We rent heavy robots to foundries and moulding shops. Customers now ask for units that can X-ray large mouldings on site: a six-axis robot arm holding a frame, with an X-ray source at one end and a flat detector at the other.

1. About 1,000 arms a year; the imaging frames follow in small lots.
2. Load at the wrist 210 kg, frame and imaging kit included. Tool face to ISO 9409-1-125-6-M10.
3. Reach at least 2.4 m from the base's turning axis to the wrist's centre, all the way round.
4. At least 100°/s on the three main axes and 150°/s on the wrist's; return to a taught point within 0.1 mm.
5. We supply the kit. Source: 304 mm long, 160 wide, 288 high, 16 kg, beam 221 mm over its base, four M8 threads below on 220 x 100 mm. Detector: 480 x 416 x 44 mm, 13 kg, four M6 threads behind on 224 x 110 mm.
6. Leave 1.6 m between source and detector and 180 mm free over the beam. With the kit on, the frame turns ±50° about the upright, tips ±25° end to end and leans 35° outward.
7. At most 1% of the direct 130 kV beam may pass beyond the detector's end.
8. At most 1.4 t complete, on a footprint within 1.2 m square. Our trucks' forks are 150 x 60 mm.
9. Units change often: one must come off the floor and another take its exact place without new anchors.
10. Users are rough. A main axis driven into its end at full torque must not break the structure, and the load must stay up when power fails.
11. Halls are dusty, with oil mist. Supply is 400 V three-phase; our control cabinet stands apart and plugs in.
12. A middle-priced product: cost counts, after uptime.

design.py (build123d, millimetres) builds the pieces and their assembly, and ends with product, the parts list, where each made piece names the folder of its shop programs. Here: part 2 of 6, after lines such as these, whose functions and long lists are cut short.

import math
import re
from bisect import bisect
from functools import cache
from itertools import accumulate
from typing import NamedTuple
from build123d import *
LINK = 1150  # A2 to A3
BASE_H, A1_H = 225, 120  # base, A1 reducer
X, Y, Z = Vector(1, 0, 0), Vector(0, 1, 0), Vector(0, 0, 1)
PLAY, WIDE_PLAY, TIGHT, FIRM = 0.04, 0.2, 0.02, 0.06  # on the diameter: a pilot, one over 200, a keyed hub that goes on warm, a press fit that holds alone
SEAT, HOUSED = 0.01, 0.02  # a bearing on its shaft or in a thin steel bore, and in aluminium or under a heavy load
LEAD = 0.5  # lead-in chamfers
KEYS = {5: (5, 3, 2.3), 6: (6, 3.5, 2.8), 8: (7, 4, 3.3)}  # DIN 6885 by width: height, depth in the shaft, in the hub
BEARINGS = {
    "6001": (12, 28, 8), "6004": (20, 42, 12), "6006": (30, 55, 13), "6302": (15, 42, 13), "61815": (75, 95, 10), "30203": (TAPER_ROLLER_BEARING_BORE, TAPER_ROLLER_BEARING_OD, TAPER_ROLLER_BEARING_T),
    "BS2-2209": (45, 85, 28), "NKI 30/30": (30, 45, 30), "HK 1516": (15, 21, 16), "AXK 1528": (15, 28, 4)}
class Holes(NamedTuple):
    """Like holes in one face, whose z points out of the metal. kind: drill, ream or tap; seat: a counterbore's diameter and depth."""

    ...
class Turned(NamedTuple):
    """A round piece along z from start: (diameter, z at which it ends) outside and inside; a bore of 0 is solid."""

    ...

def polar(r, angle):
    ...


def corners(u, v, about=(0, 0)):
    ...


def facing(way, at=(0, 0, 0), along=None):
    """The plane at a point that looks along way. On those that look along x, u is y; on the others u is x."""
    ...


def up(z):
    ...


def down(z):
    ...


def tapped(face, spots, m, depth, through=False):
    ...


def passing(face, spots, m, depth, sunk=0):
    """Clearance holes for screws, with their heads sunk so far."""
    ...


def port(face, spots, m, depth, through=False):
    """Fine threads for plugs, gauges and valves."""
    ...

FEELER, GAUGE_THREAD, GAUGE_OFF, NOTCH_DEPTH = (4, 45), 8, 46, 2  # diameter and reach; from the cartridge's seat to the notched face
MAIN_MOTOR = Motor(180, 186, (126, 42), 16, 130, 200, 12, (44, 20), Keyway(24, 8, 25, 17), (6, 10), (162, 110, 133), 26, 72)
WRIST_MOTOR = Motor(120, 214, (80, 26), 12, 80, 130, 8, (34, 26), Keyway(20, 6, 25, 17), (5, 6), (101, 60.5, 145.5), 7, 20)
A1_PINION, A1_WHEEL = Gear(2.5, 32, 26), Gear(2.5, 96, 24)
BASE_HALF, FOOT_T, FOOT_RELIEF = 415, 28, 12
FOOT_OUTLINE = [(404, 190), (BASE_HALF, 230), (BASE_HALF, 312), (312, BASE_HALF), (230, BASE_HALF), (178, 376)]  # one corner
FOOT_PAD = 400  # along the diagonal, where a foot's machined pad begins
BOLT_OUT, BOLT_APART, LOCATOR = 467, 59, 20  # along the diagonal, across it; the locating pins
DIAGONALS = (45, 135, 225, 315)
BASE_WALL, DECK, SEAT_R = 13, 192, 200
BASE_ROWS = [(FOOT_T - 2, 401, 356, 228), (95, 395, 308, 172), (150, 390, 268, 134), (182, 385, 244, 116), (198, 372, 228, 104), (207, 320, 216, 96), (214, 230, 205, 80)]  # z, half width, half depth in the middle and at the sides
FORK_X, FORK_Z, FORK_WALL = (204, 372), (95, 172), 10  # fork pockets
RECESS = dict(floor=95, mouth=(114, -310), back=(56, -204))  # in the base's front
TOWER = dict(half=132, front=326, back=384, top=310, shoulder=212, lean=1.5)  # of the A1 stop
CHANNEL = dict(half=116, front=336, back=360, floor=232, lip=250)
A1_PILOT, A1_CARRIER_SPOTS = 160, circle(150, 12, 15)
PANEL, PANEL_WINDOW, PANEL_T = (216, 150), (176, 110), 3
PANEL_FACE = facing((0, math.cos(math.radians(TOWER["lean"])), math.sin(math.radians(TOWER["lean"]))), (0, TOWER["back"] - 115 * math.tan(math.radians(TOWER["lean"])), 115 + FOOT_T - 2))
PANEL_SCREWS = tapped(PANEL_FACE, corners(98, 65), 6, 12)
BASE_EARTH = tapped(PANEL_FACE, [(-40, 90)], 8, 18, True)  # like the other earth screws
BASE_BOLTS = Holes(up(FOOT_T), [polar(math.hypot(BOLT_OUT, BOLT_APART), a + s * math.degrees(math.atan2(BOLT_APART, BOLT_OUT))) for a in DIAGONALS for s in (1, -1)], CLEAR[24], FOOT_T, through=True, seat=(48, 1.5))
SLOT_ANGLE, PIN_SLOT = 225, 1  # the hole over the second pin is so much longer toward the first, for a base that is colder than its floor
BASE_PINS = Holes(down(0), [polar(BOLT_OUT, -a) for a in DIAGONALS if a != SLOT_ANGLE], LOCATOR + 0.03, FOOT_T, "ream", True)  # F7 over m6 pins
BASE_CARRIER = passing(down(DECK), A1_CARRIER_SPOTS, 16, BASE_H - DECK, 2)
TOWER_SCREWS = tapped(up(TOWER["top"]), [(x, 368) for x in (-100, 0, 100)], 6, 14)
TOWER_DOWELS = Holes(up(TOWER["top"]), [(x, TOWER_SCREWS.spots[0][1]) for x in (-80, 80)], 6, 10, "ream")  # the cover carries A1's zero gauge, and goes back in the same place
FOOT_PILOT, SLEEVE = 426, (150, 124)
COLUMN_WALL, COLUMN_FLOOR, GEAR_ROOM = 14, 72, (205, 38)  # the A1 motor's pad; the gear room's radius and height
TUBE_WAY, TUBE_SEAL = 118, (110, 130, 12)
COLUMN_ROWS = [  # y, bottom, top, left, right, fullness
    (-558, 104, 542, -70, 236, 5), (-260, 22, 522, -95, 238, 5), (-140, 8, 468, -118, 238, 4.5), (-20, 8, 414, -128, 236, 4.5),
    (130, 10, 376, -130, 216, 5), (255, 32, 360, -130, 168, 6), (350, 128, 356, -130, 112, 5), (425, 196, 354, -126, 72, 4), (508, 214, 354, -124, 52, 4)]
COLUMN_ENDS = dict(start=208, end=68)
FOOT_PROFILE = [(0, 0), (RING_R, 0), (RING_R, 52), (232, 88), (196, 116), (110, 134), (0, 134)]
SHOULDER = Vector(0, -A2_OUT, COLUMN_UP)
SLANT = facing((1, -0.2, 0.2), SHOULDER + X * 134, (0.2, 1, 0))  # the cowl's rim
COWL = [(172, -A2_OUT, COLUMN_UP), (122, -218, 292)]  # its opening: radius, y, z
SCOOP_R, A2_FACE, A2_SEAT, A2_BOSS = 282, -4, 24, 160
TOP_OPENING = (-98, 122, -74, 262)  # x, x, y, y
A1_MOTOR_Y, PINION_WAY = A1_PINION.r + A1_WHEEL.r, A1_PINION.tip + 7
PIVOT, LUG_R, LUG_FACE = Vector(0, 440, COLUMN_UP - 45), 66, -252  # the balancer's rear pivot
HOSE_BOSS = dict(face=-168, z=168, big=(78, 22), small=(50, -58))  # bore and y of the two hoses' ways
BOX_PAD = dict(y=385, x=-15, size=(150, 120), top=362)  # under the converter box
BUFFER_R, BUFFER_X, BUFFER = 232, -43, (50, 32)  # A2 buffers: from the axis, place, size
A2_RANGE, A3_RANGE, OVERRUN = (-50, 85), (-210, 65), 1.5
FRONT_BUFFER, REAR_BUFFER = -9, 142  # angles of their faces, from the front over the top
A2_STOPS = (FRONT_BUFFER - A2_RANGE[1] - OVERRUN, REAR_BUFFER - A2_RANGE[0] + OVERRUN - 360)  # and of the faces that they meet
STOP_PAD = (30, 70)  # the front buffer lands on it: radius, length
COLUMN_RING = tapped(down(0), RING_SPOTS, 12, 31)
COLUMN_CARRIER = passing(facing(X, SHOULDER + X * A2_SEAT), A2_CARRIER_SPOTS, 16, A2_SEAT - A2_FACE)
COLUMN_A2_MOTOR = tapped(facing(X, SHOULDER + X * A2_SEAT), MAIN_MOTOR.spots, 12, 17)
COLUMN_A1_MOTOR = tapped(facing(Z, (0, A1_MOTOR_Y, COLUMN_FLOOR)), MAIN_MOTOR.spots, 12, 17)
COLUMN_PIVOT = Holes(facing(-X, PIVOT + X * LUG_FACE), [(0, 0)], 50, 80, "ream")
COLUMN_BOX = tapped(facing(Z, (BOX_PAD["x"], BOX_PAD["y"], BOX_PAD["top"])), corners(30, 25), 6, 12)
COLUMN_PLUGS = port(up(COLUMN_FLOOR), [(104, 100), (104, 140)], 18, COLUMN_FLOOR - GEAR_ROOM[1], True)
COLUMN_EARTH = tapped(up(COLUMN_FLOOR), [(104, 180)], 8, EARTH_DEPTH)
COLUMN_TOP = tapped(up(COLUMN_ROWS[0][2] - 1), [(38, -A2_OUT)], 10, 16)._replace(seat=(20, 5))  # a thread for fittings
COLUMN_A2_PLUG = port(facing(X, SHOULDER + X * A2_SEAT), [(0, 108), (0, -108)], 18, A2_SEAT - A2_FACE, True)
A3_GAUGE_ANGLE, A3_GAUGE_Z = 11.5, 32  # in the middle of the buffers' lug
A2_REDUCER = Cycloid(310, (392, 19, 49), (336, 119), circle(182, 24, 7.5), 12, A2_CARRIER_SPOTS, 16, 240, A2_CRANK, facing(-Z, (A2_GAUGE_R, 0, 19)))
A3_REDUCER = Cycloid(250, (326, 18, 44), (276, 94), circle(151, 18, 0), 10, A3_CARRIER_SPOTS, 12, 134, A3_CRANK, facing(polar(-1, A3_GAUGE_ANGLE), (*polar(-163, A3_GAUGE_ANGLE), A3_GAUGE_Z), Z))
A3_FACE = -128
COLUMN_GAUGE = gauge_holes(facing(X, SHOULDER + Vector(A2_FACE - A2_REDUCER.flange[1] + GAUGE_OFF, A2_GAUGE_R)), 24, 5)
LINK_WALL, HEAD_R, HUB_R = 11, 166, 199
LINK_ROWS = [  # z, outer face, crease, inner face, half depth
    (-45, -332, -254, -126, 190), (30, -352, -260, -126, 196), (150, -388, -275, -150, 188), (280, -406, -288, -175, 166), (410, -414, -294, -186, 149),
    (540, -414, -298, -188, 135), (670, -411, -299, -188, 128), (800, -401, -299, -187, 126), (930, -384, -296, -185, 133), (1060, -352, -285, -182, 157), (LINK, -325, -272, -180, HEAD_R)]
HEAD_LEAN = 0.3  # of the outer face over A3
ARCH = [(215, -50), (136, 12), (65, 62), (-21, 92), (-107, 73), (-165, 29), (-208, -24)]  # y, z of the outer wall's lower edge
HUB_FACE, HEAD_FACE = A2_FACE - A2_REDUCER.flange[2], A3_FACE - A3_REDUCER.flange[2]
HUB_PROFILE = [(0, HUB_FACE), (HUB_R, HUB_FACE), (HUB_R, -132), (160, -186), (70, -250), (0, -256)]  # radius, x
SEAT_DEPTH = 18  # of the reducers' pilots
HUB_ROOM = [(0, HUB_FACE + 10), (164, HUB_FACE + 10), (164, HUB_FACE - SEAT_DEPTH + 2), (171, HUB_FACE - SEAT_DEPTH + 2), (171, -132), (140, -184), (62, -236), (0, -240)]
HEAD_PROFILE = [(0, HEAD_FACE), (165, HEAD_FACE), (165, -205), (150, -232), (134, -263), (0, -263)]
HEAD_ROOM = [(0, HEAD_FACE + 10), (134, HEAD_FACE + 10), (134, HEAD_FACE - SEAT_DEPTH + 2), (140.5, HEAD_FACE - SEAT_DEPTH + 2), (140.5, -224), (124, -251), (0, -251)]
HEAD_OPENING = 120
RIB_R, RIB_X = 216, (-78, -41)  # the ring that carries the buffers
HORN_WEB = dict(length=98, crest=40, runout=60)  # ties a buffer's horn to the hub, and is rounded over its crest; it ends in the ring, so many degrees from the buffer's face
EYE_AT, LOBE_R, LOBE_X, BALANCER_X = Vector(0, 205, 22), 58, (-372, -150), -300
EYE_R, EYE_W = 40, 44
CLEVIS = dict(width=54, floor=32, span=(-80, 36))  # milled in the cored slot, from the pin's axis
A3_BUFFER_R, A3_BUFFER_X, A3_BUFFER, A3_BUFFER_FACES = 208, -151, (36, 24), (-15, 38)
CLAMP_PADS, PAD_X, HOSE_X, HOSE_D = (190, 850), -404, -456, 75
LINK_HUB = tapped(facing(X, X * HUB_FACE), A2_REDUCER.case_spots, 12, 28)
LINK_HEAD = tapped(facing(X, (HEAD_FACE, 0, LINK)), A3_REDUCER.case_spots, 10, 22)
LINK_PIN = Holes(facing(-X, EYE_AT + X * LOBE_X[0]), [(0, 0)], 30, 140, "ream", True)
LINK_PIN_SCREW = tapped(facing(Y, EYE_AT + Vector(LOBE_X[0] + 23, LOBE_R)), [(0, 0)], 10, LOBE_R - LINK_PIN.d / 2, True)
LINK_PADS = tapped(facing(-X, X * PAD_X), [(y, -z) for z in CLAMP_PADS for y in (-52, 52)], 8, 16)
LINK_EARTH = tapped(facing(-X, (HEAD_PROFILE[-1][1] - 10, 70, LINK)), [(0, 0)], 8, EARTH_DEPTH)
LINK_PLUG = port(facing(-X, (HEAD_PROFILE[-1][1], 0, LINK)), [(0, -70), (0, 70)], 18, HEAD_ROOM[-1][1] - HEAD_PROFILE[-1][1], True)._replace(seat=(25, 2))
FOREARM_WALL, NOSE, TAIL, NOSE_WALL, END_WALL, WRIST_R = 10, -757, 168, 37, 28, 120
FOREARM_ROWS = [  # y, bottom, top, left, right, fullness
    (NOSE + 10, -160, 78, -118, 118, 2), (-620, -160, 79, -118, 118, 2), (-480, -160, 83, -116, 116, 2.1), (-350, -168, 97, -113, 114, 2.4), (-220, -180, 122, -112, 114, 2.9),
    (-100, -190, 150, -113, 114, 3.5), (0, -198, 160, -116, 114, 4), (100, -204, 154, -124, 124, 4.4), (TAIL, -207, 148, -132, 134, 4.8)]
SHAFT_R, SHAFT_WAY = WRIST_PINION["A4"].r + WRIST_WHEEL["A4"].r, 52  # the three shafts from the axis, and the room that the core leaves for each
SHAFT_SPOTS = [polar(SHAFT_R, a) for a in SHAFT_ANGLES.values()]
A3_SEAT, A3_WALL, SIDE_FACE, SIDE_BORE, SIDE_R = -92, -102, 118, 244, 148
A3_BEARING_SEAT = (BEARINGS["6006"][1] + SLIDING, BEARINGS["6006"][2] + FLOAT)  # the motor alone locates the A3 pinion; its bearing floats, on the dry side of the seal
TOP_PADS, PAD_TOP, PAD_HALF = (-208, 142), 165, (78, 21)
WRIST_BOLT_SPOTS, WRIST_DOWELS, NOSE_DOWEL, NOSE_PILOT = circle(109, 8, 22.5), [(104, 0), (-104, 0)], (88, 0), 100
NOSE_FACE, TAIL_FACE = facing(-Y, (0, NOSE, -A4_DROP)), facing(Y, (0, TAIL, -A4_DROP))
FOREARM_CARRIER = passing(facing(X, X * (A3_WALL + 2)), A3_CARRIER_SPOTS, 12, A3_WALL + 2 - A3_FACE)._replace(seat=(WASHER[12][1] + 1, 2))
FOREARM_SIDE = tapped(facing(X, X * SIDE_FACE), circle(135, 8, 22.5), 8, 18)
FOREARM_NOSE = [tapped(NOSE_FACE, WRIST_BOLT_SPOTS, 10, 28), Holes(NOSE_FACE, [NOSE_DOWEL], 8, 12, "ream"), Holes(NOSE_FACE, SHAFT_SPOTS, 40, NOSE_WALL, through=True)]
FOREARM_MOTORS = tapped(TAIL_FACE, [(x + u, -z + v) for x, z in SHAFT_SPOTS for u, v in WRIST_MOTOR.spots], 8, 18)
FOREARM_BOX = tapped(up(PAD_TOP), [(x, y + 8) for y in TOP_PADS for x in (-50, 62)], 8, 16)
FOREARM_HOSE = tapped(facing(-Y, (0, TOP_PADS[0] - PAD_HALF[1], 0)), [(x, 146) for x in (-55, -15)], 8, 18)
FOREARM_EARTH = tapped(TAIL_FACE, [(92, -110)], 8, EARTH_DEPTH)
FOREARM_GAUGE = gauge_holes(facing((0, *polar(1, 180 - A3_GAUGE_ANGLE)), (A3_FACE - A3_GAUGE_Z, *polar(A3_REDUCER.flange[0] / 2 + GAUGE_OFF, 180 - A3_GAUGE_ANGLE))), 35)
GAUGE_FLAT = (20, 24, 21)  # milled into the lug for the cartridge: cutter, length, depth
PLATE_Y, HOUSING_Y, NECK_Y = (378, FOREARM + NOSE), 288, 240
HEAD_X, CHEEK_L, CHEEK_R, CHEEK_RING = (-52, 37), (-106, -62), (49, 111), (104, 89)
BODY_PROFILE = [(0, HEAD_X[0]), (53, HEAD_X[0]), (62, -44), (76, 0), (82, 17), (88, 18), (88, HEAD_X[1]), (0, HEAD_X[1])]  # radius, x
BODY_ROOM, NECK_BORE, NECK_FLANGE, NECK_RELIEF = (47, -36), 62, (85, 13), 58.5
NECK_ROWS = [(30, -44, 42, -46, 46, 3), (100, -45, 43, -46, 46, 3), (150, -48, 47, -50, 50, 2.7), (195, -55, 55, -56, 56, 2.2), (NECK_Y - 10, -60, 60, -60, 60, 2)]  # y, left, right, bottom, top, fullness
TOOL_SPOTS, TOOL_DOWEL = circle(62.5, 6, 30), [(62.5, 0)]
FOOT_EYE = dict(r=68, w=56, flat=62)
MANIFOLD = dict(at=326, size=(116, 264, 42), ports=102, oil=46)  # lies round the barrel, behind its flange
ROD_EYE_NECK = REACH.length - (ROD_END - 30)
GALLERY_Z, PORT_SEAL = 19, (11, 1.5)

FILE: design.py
MANIFOLD_ENDS = [facing(Y * s, (0, s * MANIFOLD["size"][1] / 2, GALLERY_Z)) for s in (1, -1)]
MANIFOLD_GALLERY = [h for end in MANIFOLD_ENDS for h in (Holes(end, [(0, 0)], 9, MANIFOLD["size"][1] / 2 - MANIFOLD["oil"] + 2), port(end, [(0, 0)], 10, 10))]
MANIFOLD_GAUGE = [port(face := facing(X, (MANIFOLD["size"][0] / 2, 76, GALLERY_Z)), [(0, 0)], 10, 10), Holes(face, [(0, 0)], 5, MANIFOLD["size"][0] / 2 - 2, through=True)]
ROD_EYE_HOLES = [Holes(up(EYE_W / 2), [(0, 0)], BEARINGS["NKI 30/30"][1] - SEAT, EYE_W, "ream", True), tapped(facing(X, X * ROD_EYE_NECK), [(0, 0)], 24, 35), tapped(up(EYE_W / 2), [(57, 0)], 6, EYE_W / 2 - 12, True)]
FOOT_EYE_GREASE, ROD_EYE_GREASE = (  # a nipple's thread, and its way to the groove round the bearing
    [tapped(face := facing(polar(1, angle), polar(r, angle), Z), [(0, 0)], 6, 7), Holes(face, [(0, 0)], 3, r - bore / 2, through=True)] for r, angle, bore in ((FOOT_EYE["r"], 55, 85), (EYE_R, 48, 45)))
PIVOT_BEARING = LUG_FACE - BALANCER_X - BEARINGS["BS2-2209"][2] / 2
PIVOT_PIN = Turned(-78, [(50 + FIRM, 0), (56, PIVOT_BEARING - 4), (52, PIVOT_BEARING), (45 + SEAT, PIVOT_BEARING + 41)])  # z from the lug's face
PIVOT_GROOVE, EYE_GROOVE = (42.5, PIVOT_BEARING + 28, 1.85), (88.5, 14, 3.15)  # for circlips DIN 471 and DIN 472
PIVOT_CLIP = dict(thick=1.75, back=4.7, lug=6.7, wide=5, gap=5.6, hole=2.5)  # DIN 471 45 x 1.75: its width opposite the gap, its lugs and their plier holes
EYE_PIN, EYE_PIN_GROOVE = Turned(0, [(30 + FIRM, 47), (30 + SEAT, 100), (30 - PLAY, 139)]), (26, 17.5, 11)  # the groove takes its set screw
EYE_SEAL, EYE_FLANGE = (35, 45, 6), 54  # the seals lie 1 under the eye's faces, which the collars' flanges meet; grease that passes the lips wets them
EYE_COLLAR = Turned(15, [(EYE_SEAL[0], EYE_W / 2 + 0.3), (EYE_FLANGE, CLEVIS["width"] / 2 - 0.2)], [(30.1, CLEVIS["width"] / 2 - 0.2)])  # a pair keeps the inner ring and the eye in the middle of the link's slot

# ---------------------------------------------------------------- carrier; from the flange's face
FRAME_T, FRAME_Y = 12, 100  # outer faces
INSIDE = 2 * (FRAME_Y - FRAME_T)
CHORD, DEPTH, BEAM_Z = 31, 302, -535
FRAME_OUTLINE = [(-896, 0), (-1143, -281), (-1143, -400), (-1249, -549), (-1249, -772), (-1042, -772), (-1042, -447), (-930, -DEPTH), (925, -DEPTH), (1037, -432), (1037, -600), (1235, -600), (1235, -554), (1137, -398), (1137, -281), (896, 0)]
LOW = CHORD - DEPTH
FRAME_WINDOWS = [  # both sides: corners, radius
    ([(90, -CHORD), (436, -CHORD), (306, -161)], 11), ([(464, -36), (613, -165), (461, -269), (339, -181)], 11), ([(499, -CHORD), (807, -CHORD), (625, -139)], 11),
    ([(836, -48), (1030, LOW), (518, LOW)], 11), ([(858, -CHORD), (882, -CHORD), (1088, LOW), (1062, LOW)], 6)]
MIDDLE_WINDOW = [(-410, LOW), (-50, -42), (50, -42), (410, LOW)]
LEG_WINDOWS = [
    [(-1040, -DEPTH), (-975, -DEPTH), (-1040, -390)], [(-1111, -405), (-1076, -350), (-1076, -445), (-1111, -498)], [(-1111, -563), (-1076, -511), (-1076, -742), (-1111, -742)],
    [(-1211, -558), (-1147, -466), (-1147, -562), (-1211, -658)], [(-1147, -612), (-1147, -742), (-1236, -742), (-1236, -705), (-1207, -705)],
    [(957, -DEPTH - 3), (1037, -DEPTH - 3), (1037, -392)], [(1068, -352), (1105, -408), (1105, -570), (1068, -570)], [(1137, -462), (1206, -570), (1137, -570)]]
NODES = [(0, -286), *((s * x, z) for x, z in ((467, -18), (467, -286), (635, -166), (318, -185)) for s in (-1, 1)), (-965, -286), (931, -286)]
BAR_TOP, BAR_LOW, BAR = (830, -18), (1142, -440), 25
BAR_NODES = [(s * x, z) for s in (-1, 1) for x, z in (BAR_TOP, BAR_LOW)]
BRACE_L, BRACE_SLOPE = math.dist(BAR_TOP, BAR_LOW), math.degrees(math.atan2(BAR_TOP[1] - BAR_LOW[1], BAR_LOW[0] - BAR_TOP[0]))
BRACE_T, BRACE_RAIL, BRACE_SCREWS = 6, 22, 45
SIGHT_HOLES, SLOTS, SLOT_L = [(-1101, -313), (1101, -313)], [(1052, -542), (1219, -582)], 34
ADAPTER = (176, 42)
ADAPTER_NODES, ADAPTER_DOWELS = [(-59, -21), (59, -21)], [(-76, -21), (76, -21)]  # the dowels carry the wrist's torque
ADAPTER_HOLES = [passing(down(-ADAPTER[1]), TOOL_SPOTS, 10, ADAPTER[1]), Holes(up(0), TOOL_DOWEL, 10, 14, "ream")]
SOURCE_X, SOURCE_Z, SOURCE_HALF, SHELF_T = (-1249, -945), (-756, -468), 80, 14
SHELF_NODES = [(x, SOURCE_Z[0] - SHELF_T / 2) for x in (-1175, -1115, -1056)]
SHELF_HOLES = passing(down(SOURCE_Z[0] - SHELF_T), corners(110, 50, (sum(SOURCE_X) / 2, 0)), 8, SHELF_T, 8)
DETECTOR_X, DETECTOR, DETECTOR_Z = (868, 912), (480, 416), -520
BACK_T, BACK = 20, (260, 156)
ARM_X, ARM_Z = (DETECTOR_X[1] + BACK_T, 1246), (-596, -484)
ARM_ENDS = [(s * (FRAME_Y - FRAME_T * 1.5), z) for s in (1, -1) for z in (-500, -580)]
BACK_SPOTS = corners(112, 55, (0, DETECTOR_Z))
SHIELD, SHIELD_T, SHIELD_Z, SPIDER_T, SPIDER_HUB, SPIDER_ARM = 604, 1.5, -556, 15, 200, 44
LEAD_T = 2  # on the beam's side of the steel; it passes under 0.5 per cent of a 130 kV beam
SHIELD_SPOTS = corners(272, 272, (0, SHIELD_Z)) + corners(150, 150, (0, SHIELD_Z))
HOLDER, HOLDER_T, WINGS = (66, 72), 20, (100, 22)
HOLDERS = {"left": (-1222, -752), "middle": (0, -6)}  # each one's top edge
RIGHT_HOLDER = (1086, -580)
HOLDER_SPOTS, WING_SPOTS = [(-16, -11), (16, -11)], [(-38, -10), (38, -10)]
SENSOR, SENSOR_Z = (52, 44, 14), -76
SENSOR_SPOTS = [(-20, -62), (20, -62)]
FRAME_TAPS = [(x + u, z + v) for x, z in HOLDERS.values() for u, v in HOLDER_SPOTS[:2]] + [(RIGHT_HOLDER[0] + u, RIGHT_HOLDER[1] + v) for u, v in WING_SPOTS]

# ---------------------------------------------------------------- outer hose fittings
COLLAR_R, COLLAR_Z, COLLAR_T = 95, 1, 15  # on the tool flange
ARM_SOCKET = dict(x=(-55, 5), y=(-138, -104), z=(COLLAR_Z, 42))
ARM_TUBE = dict(x=-25, z=22, d=32, bore=26, y=(-262, -108))
TUBE_BLOCK = dict(x=(-48, 24), y=(-240, -180), z=(-18, 56))
CLAMP_AT = Vector(88, -210, 0)
BOX_X, BOX_Y, BOX_H, BOX_T = (-70, 390), (-222, 200), 150, 3
BOX_HOLES = {"leads": (2, 76, 76), "hose": (314, 78, 92)}  # x, height, diameter
BOX_BAR = 16
SET_D, SET_CLAMP, SET_CLAMP_HIGH, TWIN_HIGH = 46, (175, 150), 38, 108  # the motors' cable set and its clamp under the box; the big hose lies over it in the twin clamp
SET_CLAMP_SPOTS = [(SET_CLAMP[0] + u, SET_CLAMP[1]) for u in (-40, 40)]
BOX_SEAM = (77, 0.6, 0.3)  # between the halves of its front: height, width, depth; engraved
LOOP_X, LOOP_R = (BOX_HOLES["hose"][0] + BOX_HOLES["leads"][0]) / 2, (BOX_HOLES["hose"][0] - BOX_HOLES["leads"][0]) / 2  # the wrist hose's slack, round the retractor's saddle
RETRACTOR = dict(travel=170, carriage=(-10, 38), end=12)  # y of its carriage at rest, and the length of its rail's end blocks
RETRACTOR_SPOTS = [(LOOP_X, RETRACTOR["carriage"][0] - RETRACTOR["travel"] - RETRACTOR["end"] / 2), (LOOP_X, RETRACTOR["carriage"][1] + RETRACTOR["end"] / 2)]
CONVERTER, CONVERTER_T, BOARD = (200, 130, 56), 1.5, (170, 100, 1.6)
BOARD_SPOTS, STANDOFF = corners(80, 45), 10


# ================================================================ ways of building
def section(x, y0, y1, z0, z1, n, draft=0.026):
    """The outline across X at x: y0 to y1 wide at z = 0, where the mould parts, z0 to z1 high. n: 2 an ellipse, 6 nearly square."""
    y, half, edges = (y0 + y1) / 2, (y1 - y0) / 2, []
    for high in (z1, z0):
        lean = min(draft * abs(high), 0.6 * half)
        turns = [k * math.pi / 400 for k in range(401)]
        rise = [abs(math.sin(t)) ** (2 / n) if 0 < k < 400 else 0 for k, t in enumerate(turns)]
        fine = [Vector(x, y + (half - lean * r) * math.copysign(abs(math.cos(t)) ** (2 / n), math.cos(t)), high * r) for t, r in zip(turns, rise)]
        run = [0, *accumulate((b - a).length for a, b in zip(fine, fine[1:]))]
        spots = [(bisect(run, s := run[-1] * k / 12) - 1, s) for k in range(1, 12)]
        points = [fine[0], *(fine[i] + (fine[i + 1] - fine[i]) * ((s - run[i]) / (run[i + 1] - run[i])) for i, s in spots), fine[-1]]
        ways = [Vector(0, -lean, way * high).normalized() * (run[-1] / 12) for way in (1, -1)]
        edges.append(Edge.make_spline(points, ways, parameters=list(range(13)), scale=False))
    return Wire(edges)


def even(rows, count=24):
    """Rows at even steps, on curves that pass through the given ones and never overshoot them."""
    steps = [math.hypot(b[0] - a[0], max(abs(v - u) for u, v in zip(a[1:5], b[1:5]))) for a, b in zip(rows, rows[1:])]
    rates = [[(v - u) / h for u, v in zip(a, b)] for a, b, h in zip(rows, rows[1:], steps)]
    slopes = [rates[0], *([2 * p * q / (p + q) if p * q > 0 else 0 for p, q in zip(a, b)] for a, b in zip(rates, rates[1:])), rates[-1]]
    out = []
    for i in range(count):
        s, k = i * sum(steps) / (count - 1), 0
        while k < len(steps) - 1 and s > steps[k]:
            s, k = s - steps[k], k + 1
        t, h = s / steps[k], steps[k]
        out.append([(1 + 2 * t) * (1 - t) ** 2 * a + t * (1 - t) ** 2 * h * p + t * t * (3 - 2 * t) * b + t * t * (t - 1) * h * q for a, b, p, q in zip(rows[k], rows[k + 1], slopes[k], slopes[k + 1])])
    return out


def barrel(row, depth):
    """Rows that close a body's end as a barrel about z."""
    x, y0, y1, z0, z1, n = row
    y = (y0 + y1) / 2
    return [(x + depth * (1 - math.sqrt(1 - f * f)), y + (y0 - y) * f, y + (y1 - y) * f, z0 * (k := 1 - (1 - f) ** 4 * 0.6), z1 * k, n) for f in (0.12, 0.25, 0.4, 0.55, 0.7, 0.82, 0.92, 0.98, 1)]


def body(rows, at, wall=0, start=0, end=0, count=24):
    """A smooth solid through rows (x, y0, y1, z0, z1, n) laid on the plane at; with wall, the room inside it."""
    slope = lambda k, i: (rows[min(k + 1, len(rows) - 1)][i] - rows[max(k - 1, 0)][i]) / (rows[min(k + 1, len(rows) - 1)][0] - rows[max(k - 1, 0)][0])
    inner = [(r[0], *(r[i] + wall * math.hypot(1, slope(k, i)) * (1 if i % 2 else -1) for i in range(1, 5)), r[5]) for k, r in enumerate(rows)]
    first = barrel((inner[0][0] + wall, *inner[0][1:]), start - wall) if start else inner[:1]
    last = barrel((inner[-1][0] - wall, *inner[-1][1:]), wall - end)[::-1] if end else inner[-1:]
    return Solid.make_loft([at * section(*r) for r in even(first + inner[1:-1] + last, count)])


ALONG_Y = Plane((0, 0, 0), Y, X)  # rows of y, bottom, top, left, right
SIDE = Plane.YZ  # outlines of y, z, drawn out along x


def outline(points, radius=0, at=Plane.XY):
    """A polygon's face, with its corners rounded."""
    face = Face(Wire.make_polygon([at.from_local_coords(p) for p in points]))
    return face.fillet_2d(radius, face.vertices()) if radius else face


def prism(face, at, start, end):
    """A face drawn on the XY plane, laid on the plane at and drawn out from start to end."""
    return Solid.extrude(at.offset(start) * face, at.z_dir * (end - start))


def rod(at, r, start, end, spot=(0, 0), taper=0):
    """A cylinder along the plane's z; with taper it narrows toward end by so many degrees."""
    way = at.z_dir * math.copysign(1, end - start)
    base, length = Plane(at.from_local_coords((*spot, start)), at.x_dir, way), abs(end - start)
    return Solid.make_cone(r, r - length * math.tan(math.radians(taper)), length, base) if taper else Solid.make_cylinder(r, length, base)


def block(x, y, z):
    return Solid.make_box(x[1] - x[0], y[1] - y[0], z[1] - z[0], Plane((x[0], y[0], z[0])))


def spun(profile, at=Plane.XY, rounded=(), radius=0):
    """A profile of (radius, z) turned about the plane's z, with the corners of these numbers rounded."""
    face = Face(Wire.make_polygon([(r, 0, z) for r, z in profile]))
    if rounded:
        face = face.fillet_2d(radius, [v for v in face.vertices() if any(math.dist((v.X, v.Z), profile[k]) < 1e-6 for k in rounded)])
    return Solid.revolve(at * face, 360, Axis(at.origin, at.z_dir))


def hull(a, b):
    """The outline round two circles (radius, u, v)."""
    way = math.degrees(math.atan2(b[2] - a[2], b[1] - a[1]))
    off = math.degrees(math.acos((a[0] - b[0]) / math.dist(a[1:], b[1:])))
    on = lambda c, angle: Vector(*c[1:]) + Vector(*polar(c[0], way + angle))
    return Face(Wire([Edge.make_three_point_arc(on(a, off), on(a, 180), on(a, -off)), Edge.make_line(on(a, -off), on(b, -off)), Edge.make_three_point_arc(on(b, -off), on(b, 0), on(b, off)), Edge.make_line(on(b, off), on(a, off))]))


def sector(r0, r1, first, last):
    """Part of a ring in y, z; angles run from the front over the top."""
    on = lambda r, angle: Vector(*polar(r, 180 - angle))
    arcs = [Edge.make_three_point_arc(on(r, first), on(r, (first + last) / 2), on(r, last)) for r in (r0, r1)]
    return Face(Wire([arcs[0], Edge.make_line(on(r0, last), on(r1, last)), arcs[1], Edge.make_line(on(r1, first), on(r0, first))]))


def tangent(r, angle, x, way):
    """The plane at radius r about x whose z points round the circle, over the top toward the back (way 1) or the front."""
    return facing(Vector(0, *polar(way, 90 - angle)), Vector(x, *polar(r, 180 - angle)), X)


def contour(steps, start, inward, first=LEAD, last=LEAD, square=()):
    """The (radius, z) line of a turned piece's outside or bore, with a lead-in on each edge."""
    points, radii = [], [d / 2 for d, _ in steps]
    for k, (r, (_, end)) in enumerate(zip(radii, steps)):
        lead = lambda other: min(LEAD, max((other - r) if inward else (r - other), 0))
        a, b, s = bool(r) * (lead(radii[k - 1]) if k else first), bool(r) * (lead(radii[k + 1]) if k + 1 < len(radii) else last), 1 if inward else -1
        if start in square:
            a = 0
        if a + b >= end - start:  # a narrow lip keeps a land
            a, b = a / 2, b / 2
        points += [(r + s * a, start), (r, start + a), (r, end - b), (r + s * b, end)]
        start = end
    return [p for k, p in enumerate(points) if k == 0 or math.dist(p, points[k - 1]) > 1e-6]


def turn(piece):
    """Adds a turned piece to the part in hand."""
    outside, bore = piece.lines
    axis = [p for p in bore if p[0] == 0]
    bore = [p for p in bore if p[0] > 0 or p in (axis[0], axis[-1])]
    revolve(outline(outside + bore[::-1], at=Plane.XZ), Axis.Z)


def cut(*tools):
    add(list(tools), mode=Mode.SUBTRACT)


def blend(part, radius):
    """Rounds the edges that the last feature made."""
    fillet(part.edges(Select.NEW), radius)


def hole(h):
    """One hole of a set as a profile; a through hole runs on past the far face."""
    r, far = h.d / 2, h.depth + 3 * h.through * (h.seat[1] >= 0)
    mouth = [(h.seat[0] / 2, 2), (h.seat[0] / 2, -h.seat[1]), (r, -h.seat[1])] if h.seat[0] else [(r + LEAD, 0), (r, -LEAD)] if h.kind == "ream" else [(r, 0)]
    floor = [(r, -h.depth), (h.core / 2, -h.depth), (h.core / 2, -h.drilled)] if h.kind == "tap" and not h.through else [(r, -far)]
    return [(0, mouth[0][1]), *mouth, *floor, (0, floor[-1][1])]


def holes(*sets):
    return [spun(hole(h), h.face.shift_origin(h.face.from_local_coords(spot))) for h in sets for spot in h.spots]


def drill(*sets):
    for h in sets:
        cut(*holes(h))


def seat(at, d, depth, spot=(0, 0)):
    """A bored seat with its lead-in, down from a face."""
    return spun([(0, 0), (d / 2 + LEAD, 0), (d / 2, -LEAD), (d / 2, -depth), (0, -depth)], at.shift_origin(at.from_local_coords(spot)))


def clip_groove(size, at=Plane.XY):
    """A circlip's groove in a bore: diameter, from, width."""
    d, start, width = size
    return rod(at, d / 2, start, start + width)


def groove(d, start, width):
    """Cuts a groove round a shaft."""
    cut(spun([(d / 2, start), (d, start), (d, start + width), (d / 2, start + width)]))


NOTCH_L = 6


def notch(at):
    """Cuts a zero notch of 90 degrees along the plane's x."""
    cut(Solid.make_loft([at.offset(r - NOTCH_DEPTH) * hull((r, -NOTCH_L / 2, 0), (r, NOTCH_L / 2, 0)).outer_wire() for r in (0.05, NOTCH_DEPTH + 1)], ruled=True))


def flank(gear, r, teeth=None):
    """Half the angle that an involute tooth of 20 degrees fills at radius r."""
    teeth = teeth or gear.teeth
    base, involute = gear.module * teeth / 2 * math.cos(math.radians(20)), lambda a: math.tan(a) - a
    return math.degrees((math.pi / 2 - gear.backlash / gear.module) / teeth + involute(math.radians(20)) - involute(math.acos(min(base / r, 1))))


def hob(gear, start, before=0, after=0):
    """Cuts the gaps of a spur gear whose teeth begin at start; a tooth points along +x."""
    root, pitch = gear.r - 1.25 * gear.module, 360 / gear.teeth
    foot = max(root, gear.r * math.cos(math.radians(20)))
    radii = [foot + (gear.tip / 2 + 0.2 - foot) * f for f in (0, 0.15, 0.4, 0.7, 1)]
    edges, side = [], lambda k, s: [Vector(*polar(r, k * pitch + s * flank(gear, r))) for r in radii]
    for k in range(gear.teeth):
        rising, falling, following = side(k, -1), side(k, 1)[::-1], side(k + 1, -1)[0]
        floor = [falling[-1], *([falling[-1] * (root / foot), following * (root / foot)] if foot > root else []), following]
        edges += [Edge.make_spline(rising), Edge.make_line(rising[-1], falling[0]), Edge.make_spline(falling), *(Edge.make_line(a, b) for a, b in zip(floor, floor[1:]))]
    cut(prism(Face(Wire.make_circle(gear.tip / 2 + 2), [Wire(edges)]), Plane.XY, start - before, start + gear.width + after))


def key_seats(*keyways):
    """Cuts a shaft's keyways."""
    for k in keyways:
        with BuildSketch(Plane.YZ.offset(k.d / 2 - KEYS[k.width][1])) as slot:
            with Locations((0, k.at)):
                SlotOverall(k.length, k.width, rotation=90)
        extrude(slot.sketch, k.width, mode=Mode.SUBTRACT)


def hub_keyway(d, width, start, end):
    cut(block((0, d / 2 + KEYS[width][2]), (-width / 2, width / 2), (start, end)))


# ================================================================ castings: each is its outside, less its room, less what is machined
def base_section(z, half, middle, side):
    ends = [Vector(s * half, t * side, z) for s, t in ((-1, -1), (1, -1), (1, 1), (-1, 1))]
    face = Face(Wire([Edge.make_three_point_arc(ends[0], (0, -middle, z), ends[1]), Edge.make_line(ends[1], ends[2]), Edge.make_three_point_arc(ends[2], (0, middle, z), ends[3]), Edge.make_line(ends[3], ends[0])]))
    return face.fillet_2d(36, face.vertices()).outer_wire()


def drafted(points, start, end, degrees=1.5, radius=0, at=Plane.XY):
    """An outline drawn out from start to end, narrowing on its way."""
    face = outline(points, radius)
    face = at.offset(start) * face
    return Solid.extrude_taper(face if face.normal_at().dot(at.z_dir) * (end - start) > 0 else -face, at.z_dir * (end - start), degrees)


def fork_pocket(side, wall=0):
    face = outline(corners((FORK_X[1] - FORK_X[0]) / 2 + wall * 2, (FORK_Z[1] - FORK_Z[0]) / 2 + wall, (side * (sum(FORK_X) / 2 + wall), sum(FORK_Z) / 2)), 16 + wall)
    return prism(face, Plane.XZ, -330, 330)


def front_recess(wall=0):
    (mouth, front), (back, rear) = RECESS["mouth"], RECESS["back"]
    return drafted([(-mouth - wall - 40, front - 70), (mouth + wall + 40, front - 70), (back + wall, rear + wall), (-back - wall, rear + wall)], RECESS["floor"] - wall, BASE_H, -1.5, 14)


FOOT_POINTS = [(sx * x, sy * y) for sx, sy, way in ((1, 1, 1), (-1, 1, -1), (-1, -1, 1), (1, -1, -1)) for x, y in FOOT_OUTLINE[::way]]


@cache
def base_outside(stock=0):
    t = TOWER
    with BuildPart() as outside:
        add(drafted(FOOT_POINTS, -stock, FOOT_T, radius=22))
        add(Solid.make_loft([base_section(*row) for row in even(BASE_ROWS, 14)]))
        blend(outside, 6)
        add(drafted(corners(t["half"] + 8, 30, (0, t["back"] - 28)), -stock, FOOT_T - 1, radius=14))
        add(rod(Plane.XY, SEAT_R + 1, DECK, BASE_H + stock, taper=1.5))
        add(drafted(corners(t["half"] + 4, (t["back"] - 150) / 2, (0, (t["back"] + 150) / 2)), FOOT_T - 2, t["top"] + stock, t["lean"], 14))
        cut(rod(Plane.XY, t["front"], t["shoulder"], t["top"] + 20, taper=-1).cut(rod(Plane.XY, SEAT_R + 1, DECK, BASE_H + stock, taper=1.5)), front_recess())
        cut(fork_pocket(1), fork_pocket(-1))
        blend(outside, 5)
    return outside.part


@cache
def base_room():
    rows = [(-20, 403, 358, 230), *BASE_ROWS[:4], (DECK, 384, 240, 114)]
    with BuildPart() as room:
        add(Solid.make_loft([base_section(z, half - BASE_WALL, middle - BASE_WALL * 1.25, side - BASE_WALL) for z, half, middle, side in rows], ruled=True))
        add(drafted(corners(TOWER["half"] - 12, 100, (0, TOWER["back"] - 117)), -20, DECK + 6, radius=10))
        cut(fork_pocket(1, FORK_WALL), fork_pocket(-1, FORK_WALL), front_recess(BASE_WALL))
        add(rod(Plane.XY, A1_PILOT / 2 - 4, DECK - 10, BASE_H + 30))
        add(prism(outline(corners(PANEL_WINDOW[0] / 2, PANEL_WINDOW[1] / 2), 12), PANEL_FACE, -40, 1))
    return room.part


def foot_relief():
    """The hollow under the base, between its four pads."""
    points = [Vector(FOOT_PAD + out, across).rotate(Axis.Z, a) for a in DIAGONALS for out, across in ((100, -256), (0, -156), (0, 156), (100, 256))]
    return outline([(p.X, p.Y) for p in points])


def stop_channel():
    c = CHANNEL
    return [(outline(corners(c["half"], (c["back"] - c["front"]) / 2, (0, (c["front"] + c["back"]) / 2)), 8.5), c["floor"]), (outline(corners(c["half"] - 10, 24, (0, c["front"] - 14)), 8.5), c["lip"])]


def pin_slot():
    """The base's lengthened pin hole, with its lead-in from below."""
    r, ends = BASE_PINS.d / 2, [polar(BOLT_OUT + s * PIN_SLOT / 2, SLOT_ANGLE) for s in (1, -1)]
    return Solid.make_loft([Plane.XY.offset(z) * hull(*((r + grow, *end) for end in ends)).outer_wire() for z, grow in ((0, LEAD), (LEAD, 0), (FOOT_T + 3, 0))], ruled=True)


def make_base():
    with BuildPart() as base:
        add(base_outside())
        cut(base_room())
        cut(prism(foot_relief(), Plane.XY, -1, FOOT_RELIEF), seat(up(BASE_H), A1_PILOT, BASE_H - DECK + 1))
        cut(*(prism(face, Plane.XY, floor, TOWER["top"] + 1) for face, floor in stop_channel()))
        cut(pin_slot())
        drill(BASE_BOLTS, BASE_PINS, BASE_CARRIER, TOWER_SCREWS, TOWER_DOWELS, PANEL_SCREWS, BASE_EARTH)
    return base.part


AT_SHOULDER = facing(X, SHOULDER)


def cowl(grow=0):
    return hull(*((r + grow, y, z) for r, y, z in COWL))


def beyond_slant(wall=0):
    return prism(outline(corners(700, 700)), SLANT, -wall, 400)


def hose_boss(grow=0):
    return hull(*((d / 2 + grow, y, HOSE_BOSS["z"]) for d, y in (HOSE_BOSS["big"], HOSE_BOSS["small"])))


def stop_pad():
    """Fills out the column's round corner behind the front stop face, as far as the parting."""
    r, length = STOP_PAD
    face = outline([(-r, -r), (-BUFFER_X, -r - 2), (-BUFFER_X, r), (-r, r)])
    face = face.fillet_2d(r, face.vertices().sort_by_distance((-r, -r, 0))[:1])
    return Pos(SHOULDER) * prism(face, tangent(BUFFER_R, A2_STOPS[0], BUFFER_X, 1), -length, 0)


@cache
def column_outside(stock=0):
    stop = sector(HUB_R + 5, SCOOP_R + 12, *A2_STOPS)
    pad = BOX_PAD
    with BuildPart() as outside:
        add(body(COLUMN_ROWS, ALONG_Y, count=30, **COLUMN_ENDS))
        cut(beyond_slant())
        blend(outside, 12)
        add(spun([(r, z - stock * (z == 0)) for r, z in FOOT_PROFILE], rounded=(2, 3, 4, 5), radius=40))
        blend(outside, 10)
        add(stop_pad())
        cut(rod(AT_SHOULDER, SCOOP_R, 0, -300, taper=-1.5).cut(prism(stop, AT_SHOULDER, BUFFER_X - BUFFER[0] / 2, 1)))
        add(rod(AT_SHOULDER, A2_BOSS, 10, A2_FACE - stock, taper=3))
        add(rod(facing(X, PIVOT), LUG_R + 2, 0, LUG_FACE - stock, taper=1.2))
        add(prism(hose_boss(13), SIDE, HOSE_BOSS["face"], -60))
        add(prism(outline(corners(pad["size"][0] / 2 - 25, pad["size"][1] / 2 - 15, (pad["x"], pad["y"])), 12), Plane.XY, pad["top"] - 40, pad["top"] + stock))
    return outside.part


def top_opening():
    x0, x1, y0, y1 = TOP_OPENING
    return outline([(x0, y0 + 50), (-46, y0 + 4), (20, y0), (x1, y0), (x1, y1 - 60), (x1 - 36, y1), (x0 + 20, y1), (x0, y1 - 24)], 26)

def motor_pad():
    """The pad in the column's floor on which the A1 motor stands."""
    return (Face(top_opening().outer_wire().offset_2d(-3)) & outline(corners(200, 120, (0, A1_MOTOR_Y + 30)))).face()


@cache
def column_room(stock=0):
    with BuildPart() as room:
        add(body(COLUMN_ROWS, ALONG_Y, COLUMN_WALL, count=30, **COLUMN_ENDS))
        add(spun([(0, 0), *((r - COLUMN_WALL - 2, z - COLUMN_WALL) for r, z in FOOT_PROFILE[2:-1]), (0, FOOT_PROFILE[-1][1] - COLUMN_WALL)]))
        add(prism(outline([(-258, COLUMN_FLOOR - 6), (470, COLUMN_FLOOR - 6), (470, 600), (-315, 600), (-315, 132)]), SIDE, -300, 300), mode=Mode.INTERSECT)
        cut(beyond_slant(COLUMN_WALL), rod(AT_SHOULDER, SCOOP_R + COLUMN_WALL + 4, -300, A2_SEAT + 10), rod(facing(X, PIVOT), LUG_R, -300, -120), block((-200, 200), (325, 600), (BOX_PAD["top"] - 28, 600)))
        add(prism(top_opening(), Plane.XY, COLUMN_FLOOR - 6, 520).cut(rod(AT_SHOULDER, SCOOP_R + COLUMN_WALL + 5, -300, A2_SEAT + 11)))
        add(prism(cowl(), SIDE, A2_SEAT + 3, 300))
        add([prism(sector(HUB_R + 23, SCOOP_R - 22, -158, -104), AT_SHOULDER, -46, 60), block((-46, 60), (-256, -150), (COLUMN_FLOOR - 6, 124))])  # behind the A2 stop
        add([rod(facing(X, PIVOT), 21, LUG_FACE - 30, -90), rod(facing(X, PIVOT), 48, LUG_FACE + COLUMN_PIVOT.depth + 6, 0)])
        cut(prism(motor_pad(), Plane.XY, COLUMN_FLOOR - 7, COLUMN_FLOOR + stock))
        add(rod(AT_SHOULDER, MAIN_MOTOR.pilot / 2 - 4, -40, 40))
        add(rod(Plane.XY, GEAR_ROOM[0], -30, GEAR_ROOM[1], taper=2))
        for y, r in ((0, TUBE_WAY / 2), (A1_MOTOR_Y, A1_PINION.tip / 2 + 1)):
            add(rod(Plane.XY, r, 20, COLUMN_FLOOR + 20, (0, y)))
        for d, y in (HOSE_BOSS["big"], HOSE_BOSS["small"]):
            add(rod(SIDE, d / 2, HOSE_BOSS["face"] - 1, -60, (y, HOSE_BOSS["z"])))
    return room.part


def make_column():
    with BuildPart() as column:
        add(column_outside())
        cut(column_room())
        cut(rod(AT_SHOULDER, A2_BOSS, A2_SEAT, A2_SEAT + 5))
        cut(seat(down(0), FOOT_PILOT, 7), seat(up(COLUMN_FLOOR), MAIN_MOTOR.pilot, 6, (0, A1_MOTOR_Y)), seat(down(GEAR_ROOM[1]), *TUBE_SEAL[1:]))
        cut(seat(facing(X, SHOULDER + X * A2_SEAT), MAIN_MOTOR.pilot, A2_SEAT - A2_FACE + 1), rod(Plane.XY, PINION_WAY / 2, 0, COLUMN_FLOOR - 5, (0, A1_MOTOR_Y)))
        drill(COLUMN_RING, COLUMN_CARRIER, COLUMN_A2_MOTOR, COLUMN_A1_MOTOR, COLUMN_PIVOT, COLUMN_BOX, COLUMN_PLUGS, COLUMN_A2_PLUG, COLUMN_TOP, *COLUMN_GAUGE, COLUMN_EARTH)
    return column.part


def link_section(z, outer, crease, inner, half):
    """Flat outer and inner faces, and a crease down the front and the back."""
    edges, lean = [], 0.025 * half
    for s in (1, -1):
        p = [Vector(x, s * y, z) for x, y in ((inner, 0), (inner - lean, 0.88 * half), (crease, half), (outer + lean, 0.78 * half), (outer, 0))]
        blends = [(p[k] + (p[k - 1] - p[k]) * a, p[k], p[k] + (p[k + 1] - p[k]) * b) for k, a, b in ((1, 0.16, 0.2), (2, 0.08, 0.08), (3, 0.24, 0.24))]
        ends = [p[0], *(q for b in blends for q in (b[0], b[2])), p[4]]
        edges += [Edge.make_line(ends[2 * k], ends[2 * k + 1]) for k in range(4)] + [Edge.make_bezier(*b) for b in blends]
    return Wire(edges)


def link_body(wall=0):
    _, outer, crease, inner, _ = LINK_ROWS[-1]
    head = [(LINK + (rise := (HEAD_R - wall) * math.sin(math.radians(a))), outer + HEAD_LEAN * rise, crease + 0.2 * rise, inner, wall + (HEAD_R - wall) * math.cos(math.radians(a))) for a in (20, 40, 55, 70, 84)]
    rows = [(z - 10 * (k == 0 and wall > 0), a + wall, b, c - wall, w - wall) for k, (z, a, b, c, w) in enumerate(LINK_ROWS + head)]
    return Solid.make_loft([link_section(*row) for row in even(rows, 40)])


def under_arch():
    arch = Edge.make_spline([Vector(*p) for p in ARCH])
    foot = [arch @ 1, Vector(ARCH[-1][0], -110), Vector(ARCH[0][0], -110), arch @ 0]
    return Face(Wire([arch, *(Edge.make_line(a, b) for a, b in zip(foot, foot[1:]))]))


def eye_slot():
    y, z = EYE_AT.Y, EYE_AT.Z
    fan = [(y + u, z + v) for u, v in (polar(EYE_R + 5, 165), polar(130, -128), polar(190, -45), polar(150, 20), polar(130, 78), polar(EYE_R + 5, 125))]
    return [prism(outline(fan), SIDE, BALANCER_X - EYE_W / 2 - 3, BALANCER_X + EYE_W / 2 + 3), rod(facing(X, EYE_AT), EYE_R + 6, BALANCER_X - EYE_W / 2 - 3, BALANCER_X + EYE_W / 2 + 3)]


def lobe_room():
    return rod(facing(X, EYE_AT + Vector(0, 4, 4)), 33, LOBE_X[0] + LINK_PIN.depth, LOBE_X[1] + 1)


def lobe():
    face = hull((LOBE_R, EYE_AT.Y, EYE_AT.Z), (24, 150, 140))
    solid = prism(face, SIDE, *LOBE_X)
    return solid.fillet(12, solid.faces().sort_by(Axis.X)[0].edges())


AT_ELBOW = facing(X, Z * LINK)
A2_BUFFER_SEATS = [tangent(BUFFER_R, FRONT_BUFFER, BUFFER_X, -1).offset(-BUFFER[1]), tangent(BUFFER_R, REAR_BUFFER, BUFFER_X, 1).offset(-BUFFER[1])]
LINK_BUFFERS = [tapped(face, [(0, 0)], 10, 22) for face in A2_BUFFER_SEATS]


def horn_web(face, end):
    """The web that fills the room between the hub and the axis of the horn behind this seat, and runs out at the angle end."""
    points = [face.z_dir * -BUFFER[1], face.origin, face.offset(-HORN_WEB["length"]).origin]
    web = outline([*((p.Y, p.Z) for p in points), polar(HUB_R, 180 - end)])
    web = web.fillet_2d(HORN_WEB["crest"], web.vertices().sort_by_distance((points[2].Y, points[2].Z, 0))[:1])
    return prism((web - Face(Wire.make_circle(HUB_R - 1))).face(), SIDE, *RIB_X)


def clamp_pad(z, start, end):
    return prism(hull((20, -52, z), (19.9, 52, z)), SIDE, start, end)


@cache
def link_outside(stock=0):
    stop = sector(A3_BUFFER_R - 22, A3_BUFFER_R + 22, A3_BUFFER_FACES[1] - A3_RANGE[0] + OVERRUN - 360, A3_BUFFER_FACES[0] - A3_RANGE[1] - OVERRUN)
    with BuildPart() as outside:
        add(link_body())
        cut(prism(under_arch(), SIDE, -450, -100))
        add(lobe())
        add(spun(HUB_PROFILE, SIDE, (2, 3, 4), 45))
        add(spun(HEAD_PROFILE, AT_ELBOW))
        if stock:
            add([rod(SIDE, HUB_R - 2, HUB_FACE - 1, HUB_FACE + stock), rod(AT_ELBOW, HEAD_R - 2, HEAD_FACE - 1, HEAD_FACE + stock)])
        add(prism(sector(HUB_R - 1, RIB_R, FRONT_BUFFER + 12, REAR_BUFFER - 12), SIDE, *RIB_X))
        for face, end in zip(A2_BUFFER_SEATS, (FRONT_BUFFER + HORN_WEB["runout"], REAR_BUFFER - HORN_WEB["runout"])):  # the horns behind the buffers
            add(horn_web(face, end))
            add(spun([(0, 0), (31, 0), (33, -14), (26, -56), (14, -92), (0, -98)], face, (2, 3), 12))
        add(prism(stop, AT_ELBOW, -200, A3_BUFFER_X + A3_BUFFER[0] / 2))
        add(rod(AT_ELBOW, 22, -225, -186, (0, HEAD_R + 4)))  # the bosses on its head and under its hub
        add(rod(SIDE, 26, -166, -150, polar(HUB_R - 14, 228)))
        for z in CLAMP_PADS:
            add(clamp_pad(z, PAD_X - stock, -372))
    return outside.part


@cache
def link_room():
    with BuildPart() as room:
        add(link_body(LINK_WALL))
        add(block((-450, -100), (-250, 250), (-100, LINK + 60)), mode=Mode.INTERSECT)
        cut(spun(HUB_PROFILE, SIDE, (2, 3, 4), 45), spun(HEAD_PROFILE, AT_ELBOW), rod(facing(X, EYE_AT), LOBE_R - 2, *LOBE_X), *(rod(LINK_PADS.face, 12, 16, -25, spot) for spot in LINK_PADS.spots))
        add(rod(AT_ELBOW, HEAD_OPENING, -400, HEAD_PROFILE[-1][1]))
        cut(rod(LINK_EARTH.face, 14, 0, -12))
    return room.part


def link_pots():
    """The two closed rooms that hold the reducers and their oil."""
    return [spun(HUB_ROOM, SIDE), spun(HEAD_ROOM, AT_ELBOW)]


def make_link_arm():
    clevis = outline([(BALANCER_X + s * CLEVIS["width"] / 2, z) for s in (1, -1) for z in CLEVIS["span"][::s]], 10)
    with BuildPart() as link:
        add(link_outside())
        cut(link_room())
        cut(*link_pots(), *eye_slot(), lobe_room())
        cut(prism(clevis, facing(-Y, EYE_AT), -LOBE_R - 1, CLEVIS["floor"]))
        cut(seat(LINK_HUB.face, A2_REDUCER.body[0], SEAT_DEPTH), seat(LINK_HEAD.face, A3_REDUCER.body[0], SEAT_DEPTH))
        drill(LINK_HUB, LINK_HEAD, LINK_PIN, LINK_PIN_SCREW, LINK_PADS, LINK_PLUG, LINK_EARTH, *LINK_BUFFERS)
    return link.part


A3_BUFFER_SEATS = [tangent(A3_BUFFER_R, angle, A3_BUFFER_X, way).offset(-A3_BUFFER[1]) for angle, way in zip(A3_BUFFER_FACES, (-1, 1))]
FOREARM_BUFFERS = [tapped(face, [(0, 0)], 8, 18) for face in A3_BUFFER_SEATS]


@cache
def forearm_outside(stock=0):
    ends = [tuple(face.from_local_coords((0, 24 * s)))[1:] for face in A3_BUFFER_SEATS for s in (1, -1)]
    with BuildPart() as outside:
        add(body(FOREARM_ROWS, ALONG_Y))
        add(rod(SIDE, A3_REDUCER.carrier / 2 + 10, -60, A3_FACE - stock, taper=1.5))
        add(prism(outline(corners(*PAD_HALF, (0, TOP_PADS[0])), 8), Plane.XY, 90, PAD_TOP))
        blend(outside, 6)
        add(rod(NOSE_FACE, WRIST_R + 1, -NOSE_WALL - 4, stock))
        add(rod(SIDE, SIDE_R + 2, 60, SIDE_FACE + stock, taper=1.5))
        add(prism(outline(ends, 5), SIDE, A3_BUFFER_X - A3_BUFFER[0] / 2 - 2, 0))
        add(prism(outline(corners(*PAD_HALF, (0, TOP_PADS[1])), 8), Plane.XY, 90, PAD_TOP))
        cut(rod(SIDE, SIDE_R + 2, SIDE_FACE + stock, SIDE_FACE + 30))
    return outside.part


@cache
def forearm_room(stock=0):
    with BuildPart() as room:
        add(body(FOREARM_ROWS, ALONG_Y, FOREARM_WALL))
        add([rod(NOSE_FACE, SHAFT_WAY / 2, -20, -600, spot) for spot in SHAFT_SPOTS[:2]])
        add(block((-150, 150), (NOSE + NOSE_WALL, TAIL - END_WALL + 4), (-250, 250)), mode=Mode.INTERSECT)
        cut(rod(SIDE, A3_REDUCER.carrier / 2 + 4, -150, A3_WALL + 2), rod(SIDE, SIDE_R - 2, SIDE_FACE - 24, 150))
        cut(*(block((-PAD_HALF[0] + 4, PAD_HALF[0] - 4), (y - 17, y + 17), (PAD_TOP - 34, 250)) for y in TOP_PADS))
        add(rod(SIDE, SIDE_BORE / 2 - 3, A3_WALL + 2, SIDE_FACE + 40))
        cut(rod(SIDE, 42, -150, A3_SEAT + stock))
        add(rod(NOSE_FACE, NOSE_PILOT / 2 - 3, -NOSE_WALL - 5, 60))
        for x, z in SHAFT_SPOTS:
            add(rod(TAIL_FACE, WRIST_MOTOR.pilot / 2 - 3, -END_WALL - 5, 50, (x, -z)))
    return room.part


def gauge_flat():
    """The ends of the cut across the lug, at whose floor the A3 cartridge sits."""
    cutter, length, _ = GAUGE_FLAT
    return [FOREARM_GAUGE[0].face.from_local_coords((A3_BUFFER_X - A3_BUFFER[0] / 2 - 2 - A3_FACE + A3_GAUGE_Z, s * length / 2, cutter / 2)) for s in (1, -1)]


def make_forearm():
    (cutter, length, depth), (a, b) = GAUGE_FLAT, gauge_flat()
    flat = SlotCenterToCenter(length, cutter).face()
    with BuildPart() as forearm:
        add(forearm_outside())
        cut(forearm_room())
        cut(seat(facing(X, X * SIDE_FACE), SIDE_BORE, 10), seat(NOSE_FACE, NOSE_PILOT, 8), *(seat(TAIL_FACE, WRIST_MOTOR.pilot, END_WALL - 2, (x, -z)) for x, z in SHAFT_SPOTS))
        cut(seat(facing(-X, X * A3_FACE), MAIN_MOTOR.pilot, 7), seat(facing(X, X * A3_SEAT), *A3_BEARING_SEAT), rod(SIDE, 47 / 2, A3_FACE, A3_SEAT))
        cut(prism(flat, facing(X, (a + b) / 2, b - a), -1, depth))
        drill(FOREARM_CARRIER, FOREARM_SIDE, *FOREARM_NOSE, FOREARM_MOTORS, FOREARM_BOX, FOREARM_HOSE, *FOREARM_GAUGE, FOREARM_EARTH, *FOREARM_BUFFERS)
    return forearm.part


@cache
def wrist_body_outside(stock=0):
    with BuildPart() as outside:
        add(body([(y, -right, -left, low, high, n) for y, left, right, low, high, n in NECK_ROWS], Plane((0, 0, 0), Y, Z), count=12))
        add(spun([(0, HEAD_X[0] - stock), *[(BODY_PROFILE[1][0], HEAD_X[0] - stock)] * bool(stock), *BODY_PROFILE[1:-2], *((r, x + stock) for r, x in BODY_PROFILE[-2:])], SIDE, (2 + bool(stock), 3 + bool(stock)), 20))
        add(rod(facing(Y), NECK_FLANGE[0], NECK_Y - NECK_FLANGE[1] - stock, NECK_Y + stock))
    return outside.part


@cache
def wrist_body_room():
    with BuildPart() as room:
        add(rod(SIDE, BODY_ROOM[0], BODY_ROOM[1], HEAD_X[1] + 40))
        add(rod(SIDE, 21, HEAD_X[0] - 30, 0))
        add(spun([(0, 0), (NECK_BORE / 2 + 2.5, 0), (NECK_BORE / 2 + 2.5, NECK_Y - 64), (NECK_BORE / 2 - 3, NECK_Y - 60), (NECK_BORE / 2 - 3, NECK_Y + 40), (0, NECK_Y + 40)], facing(Y)))
    return room.part
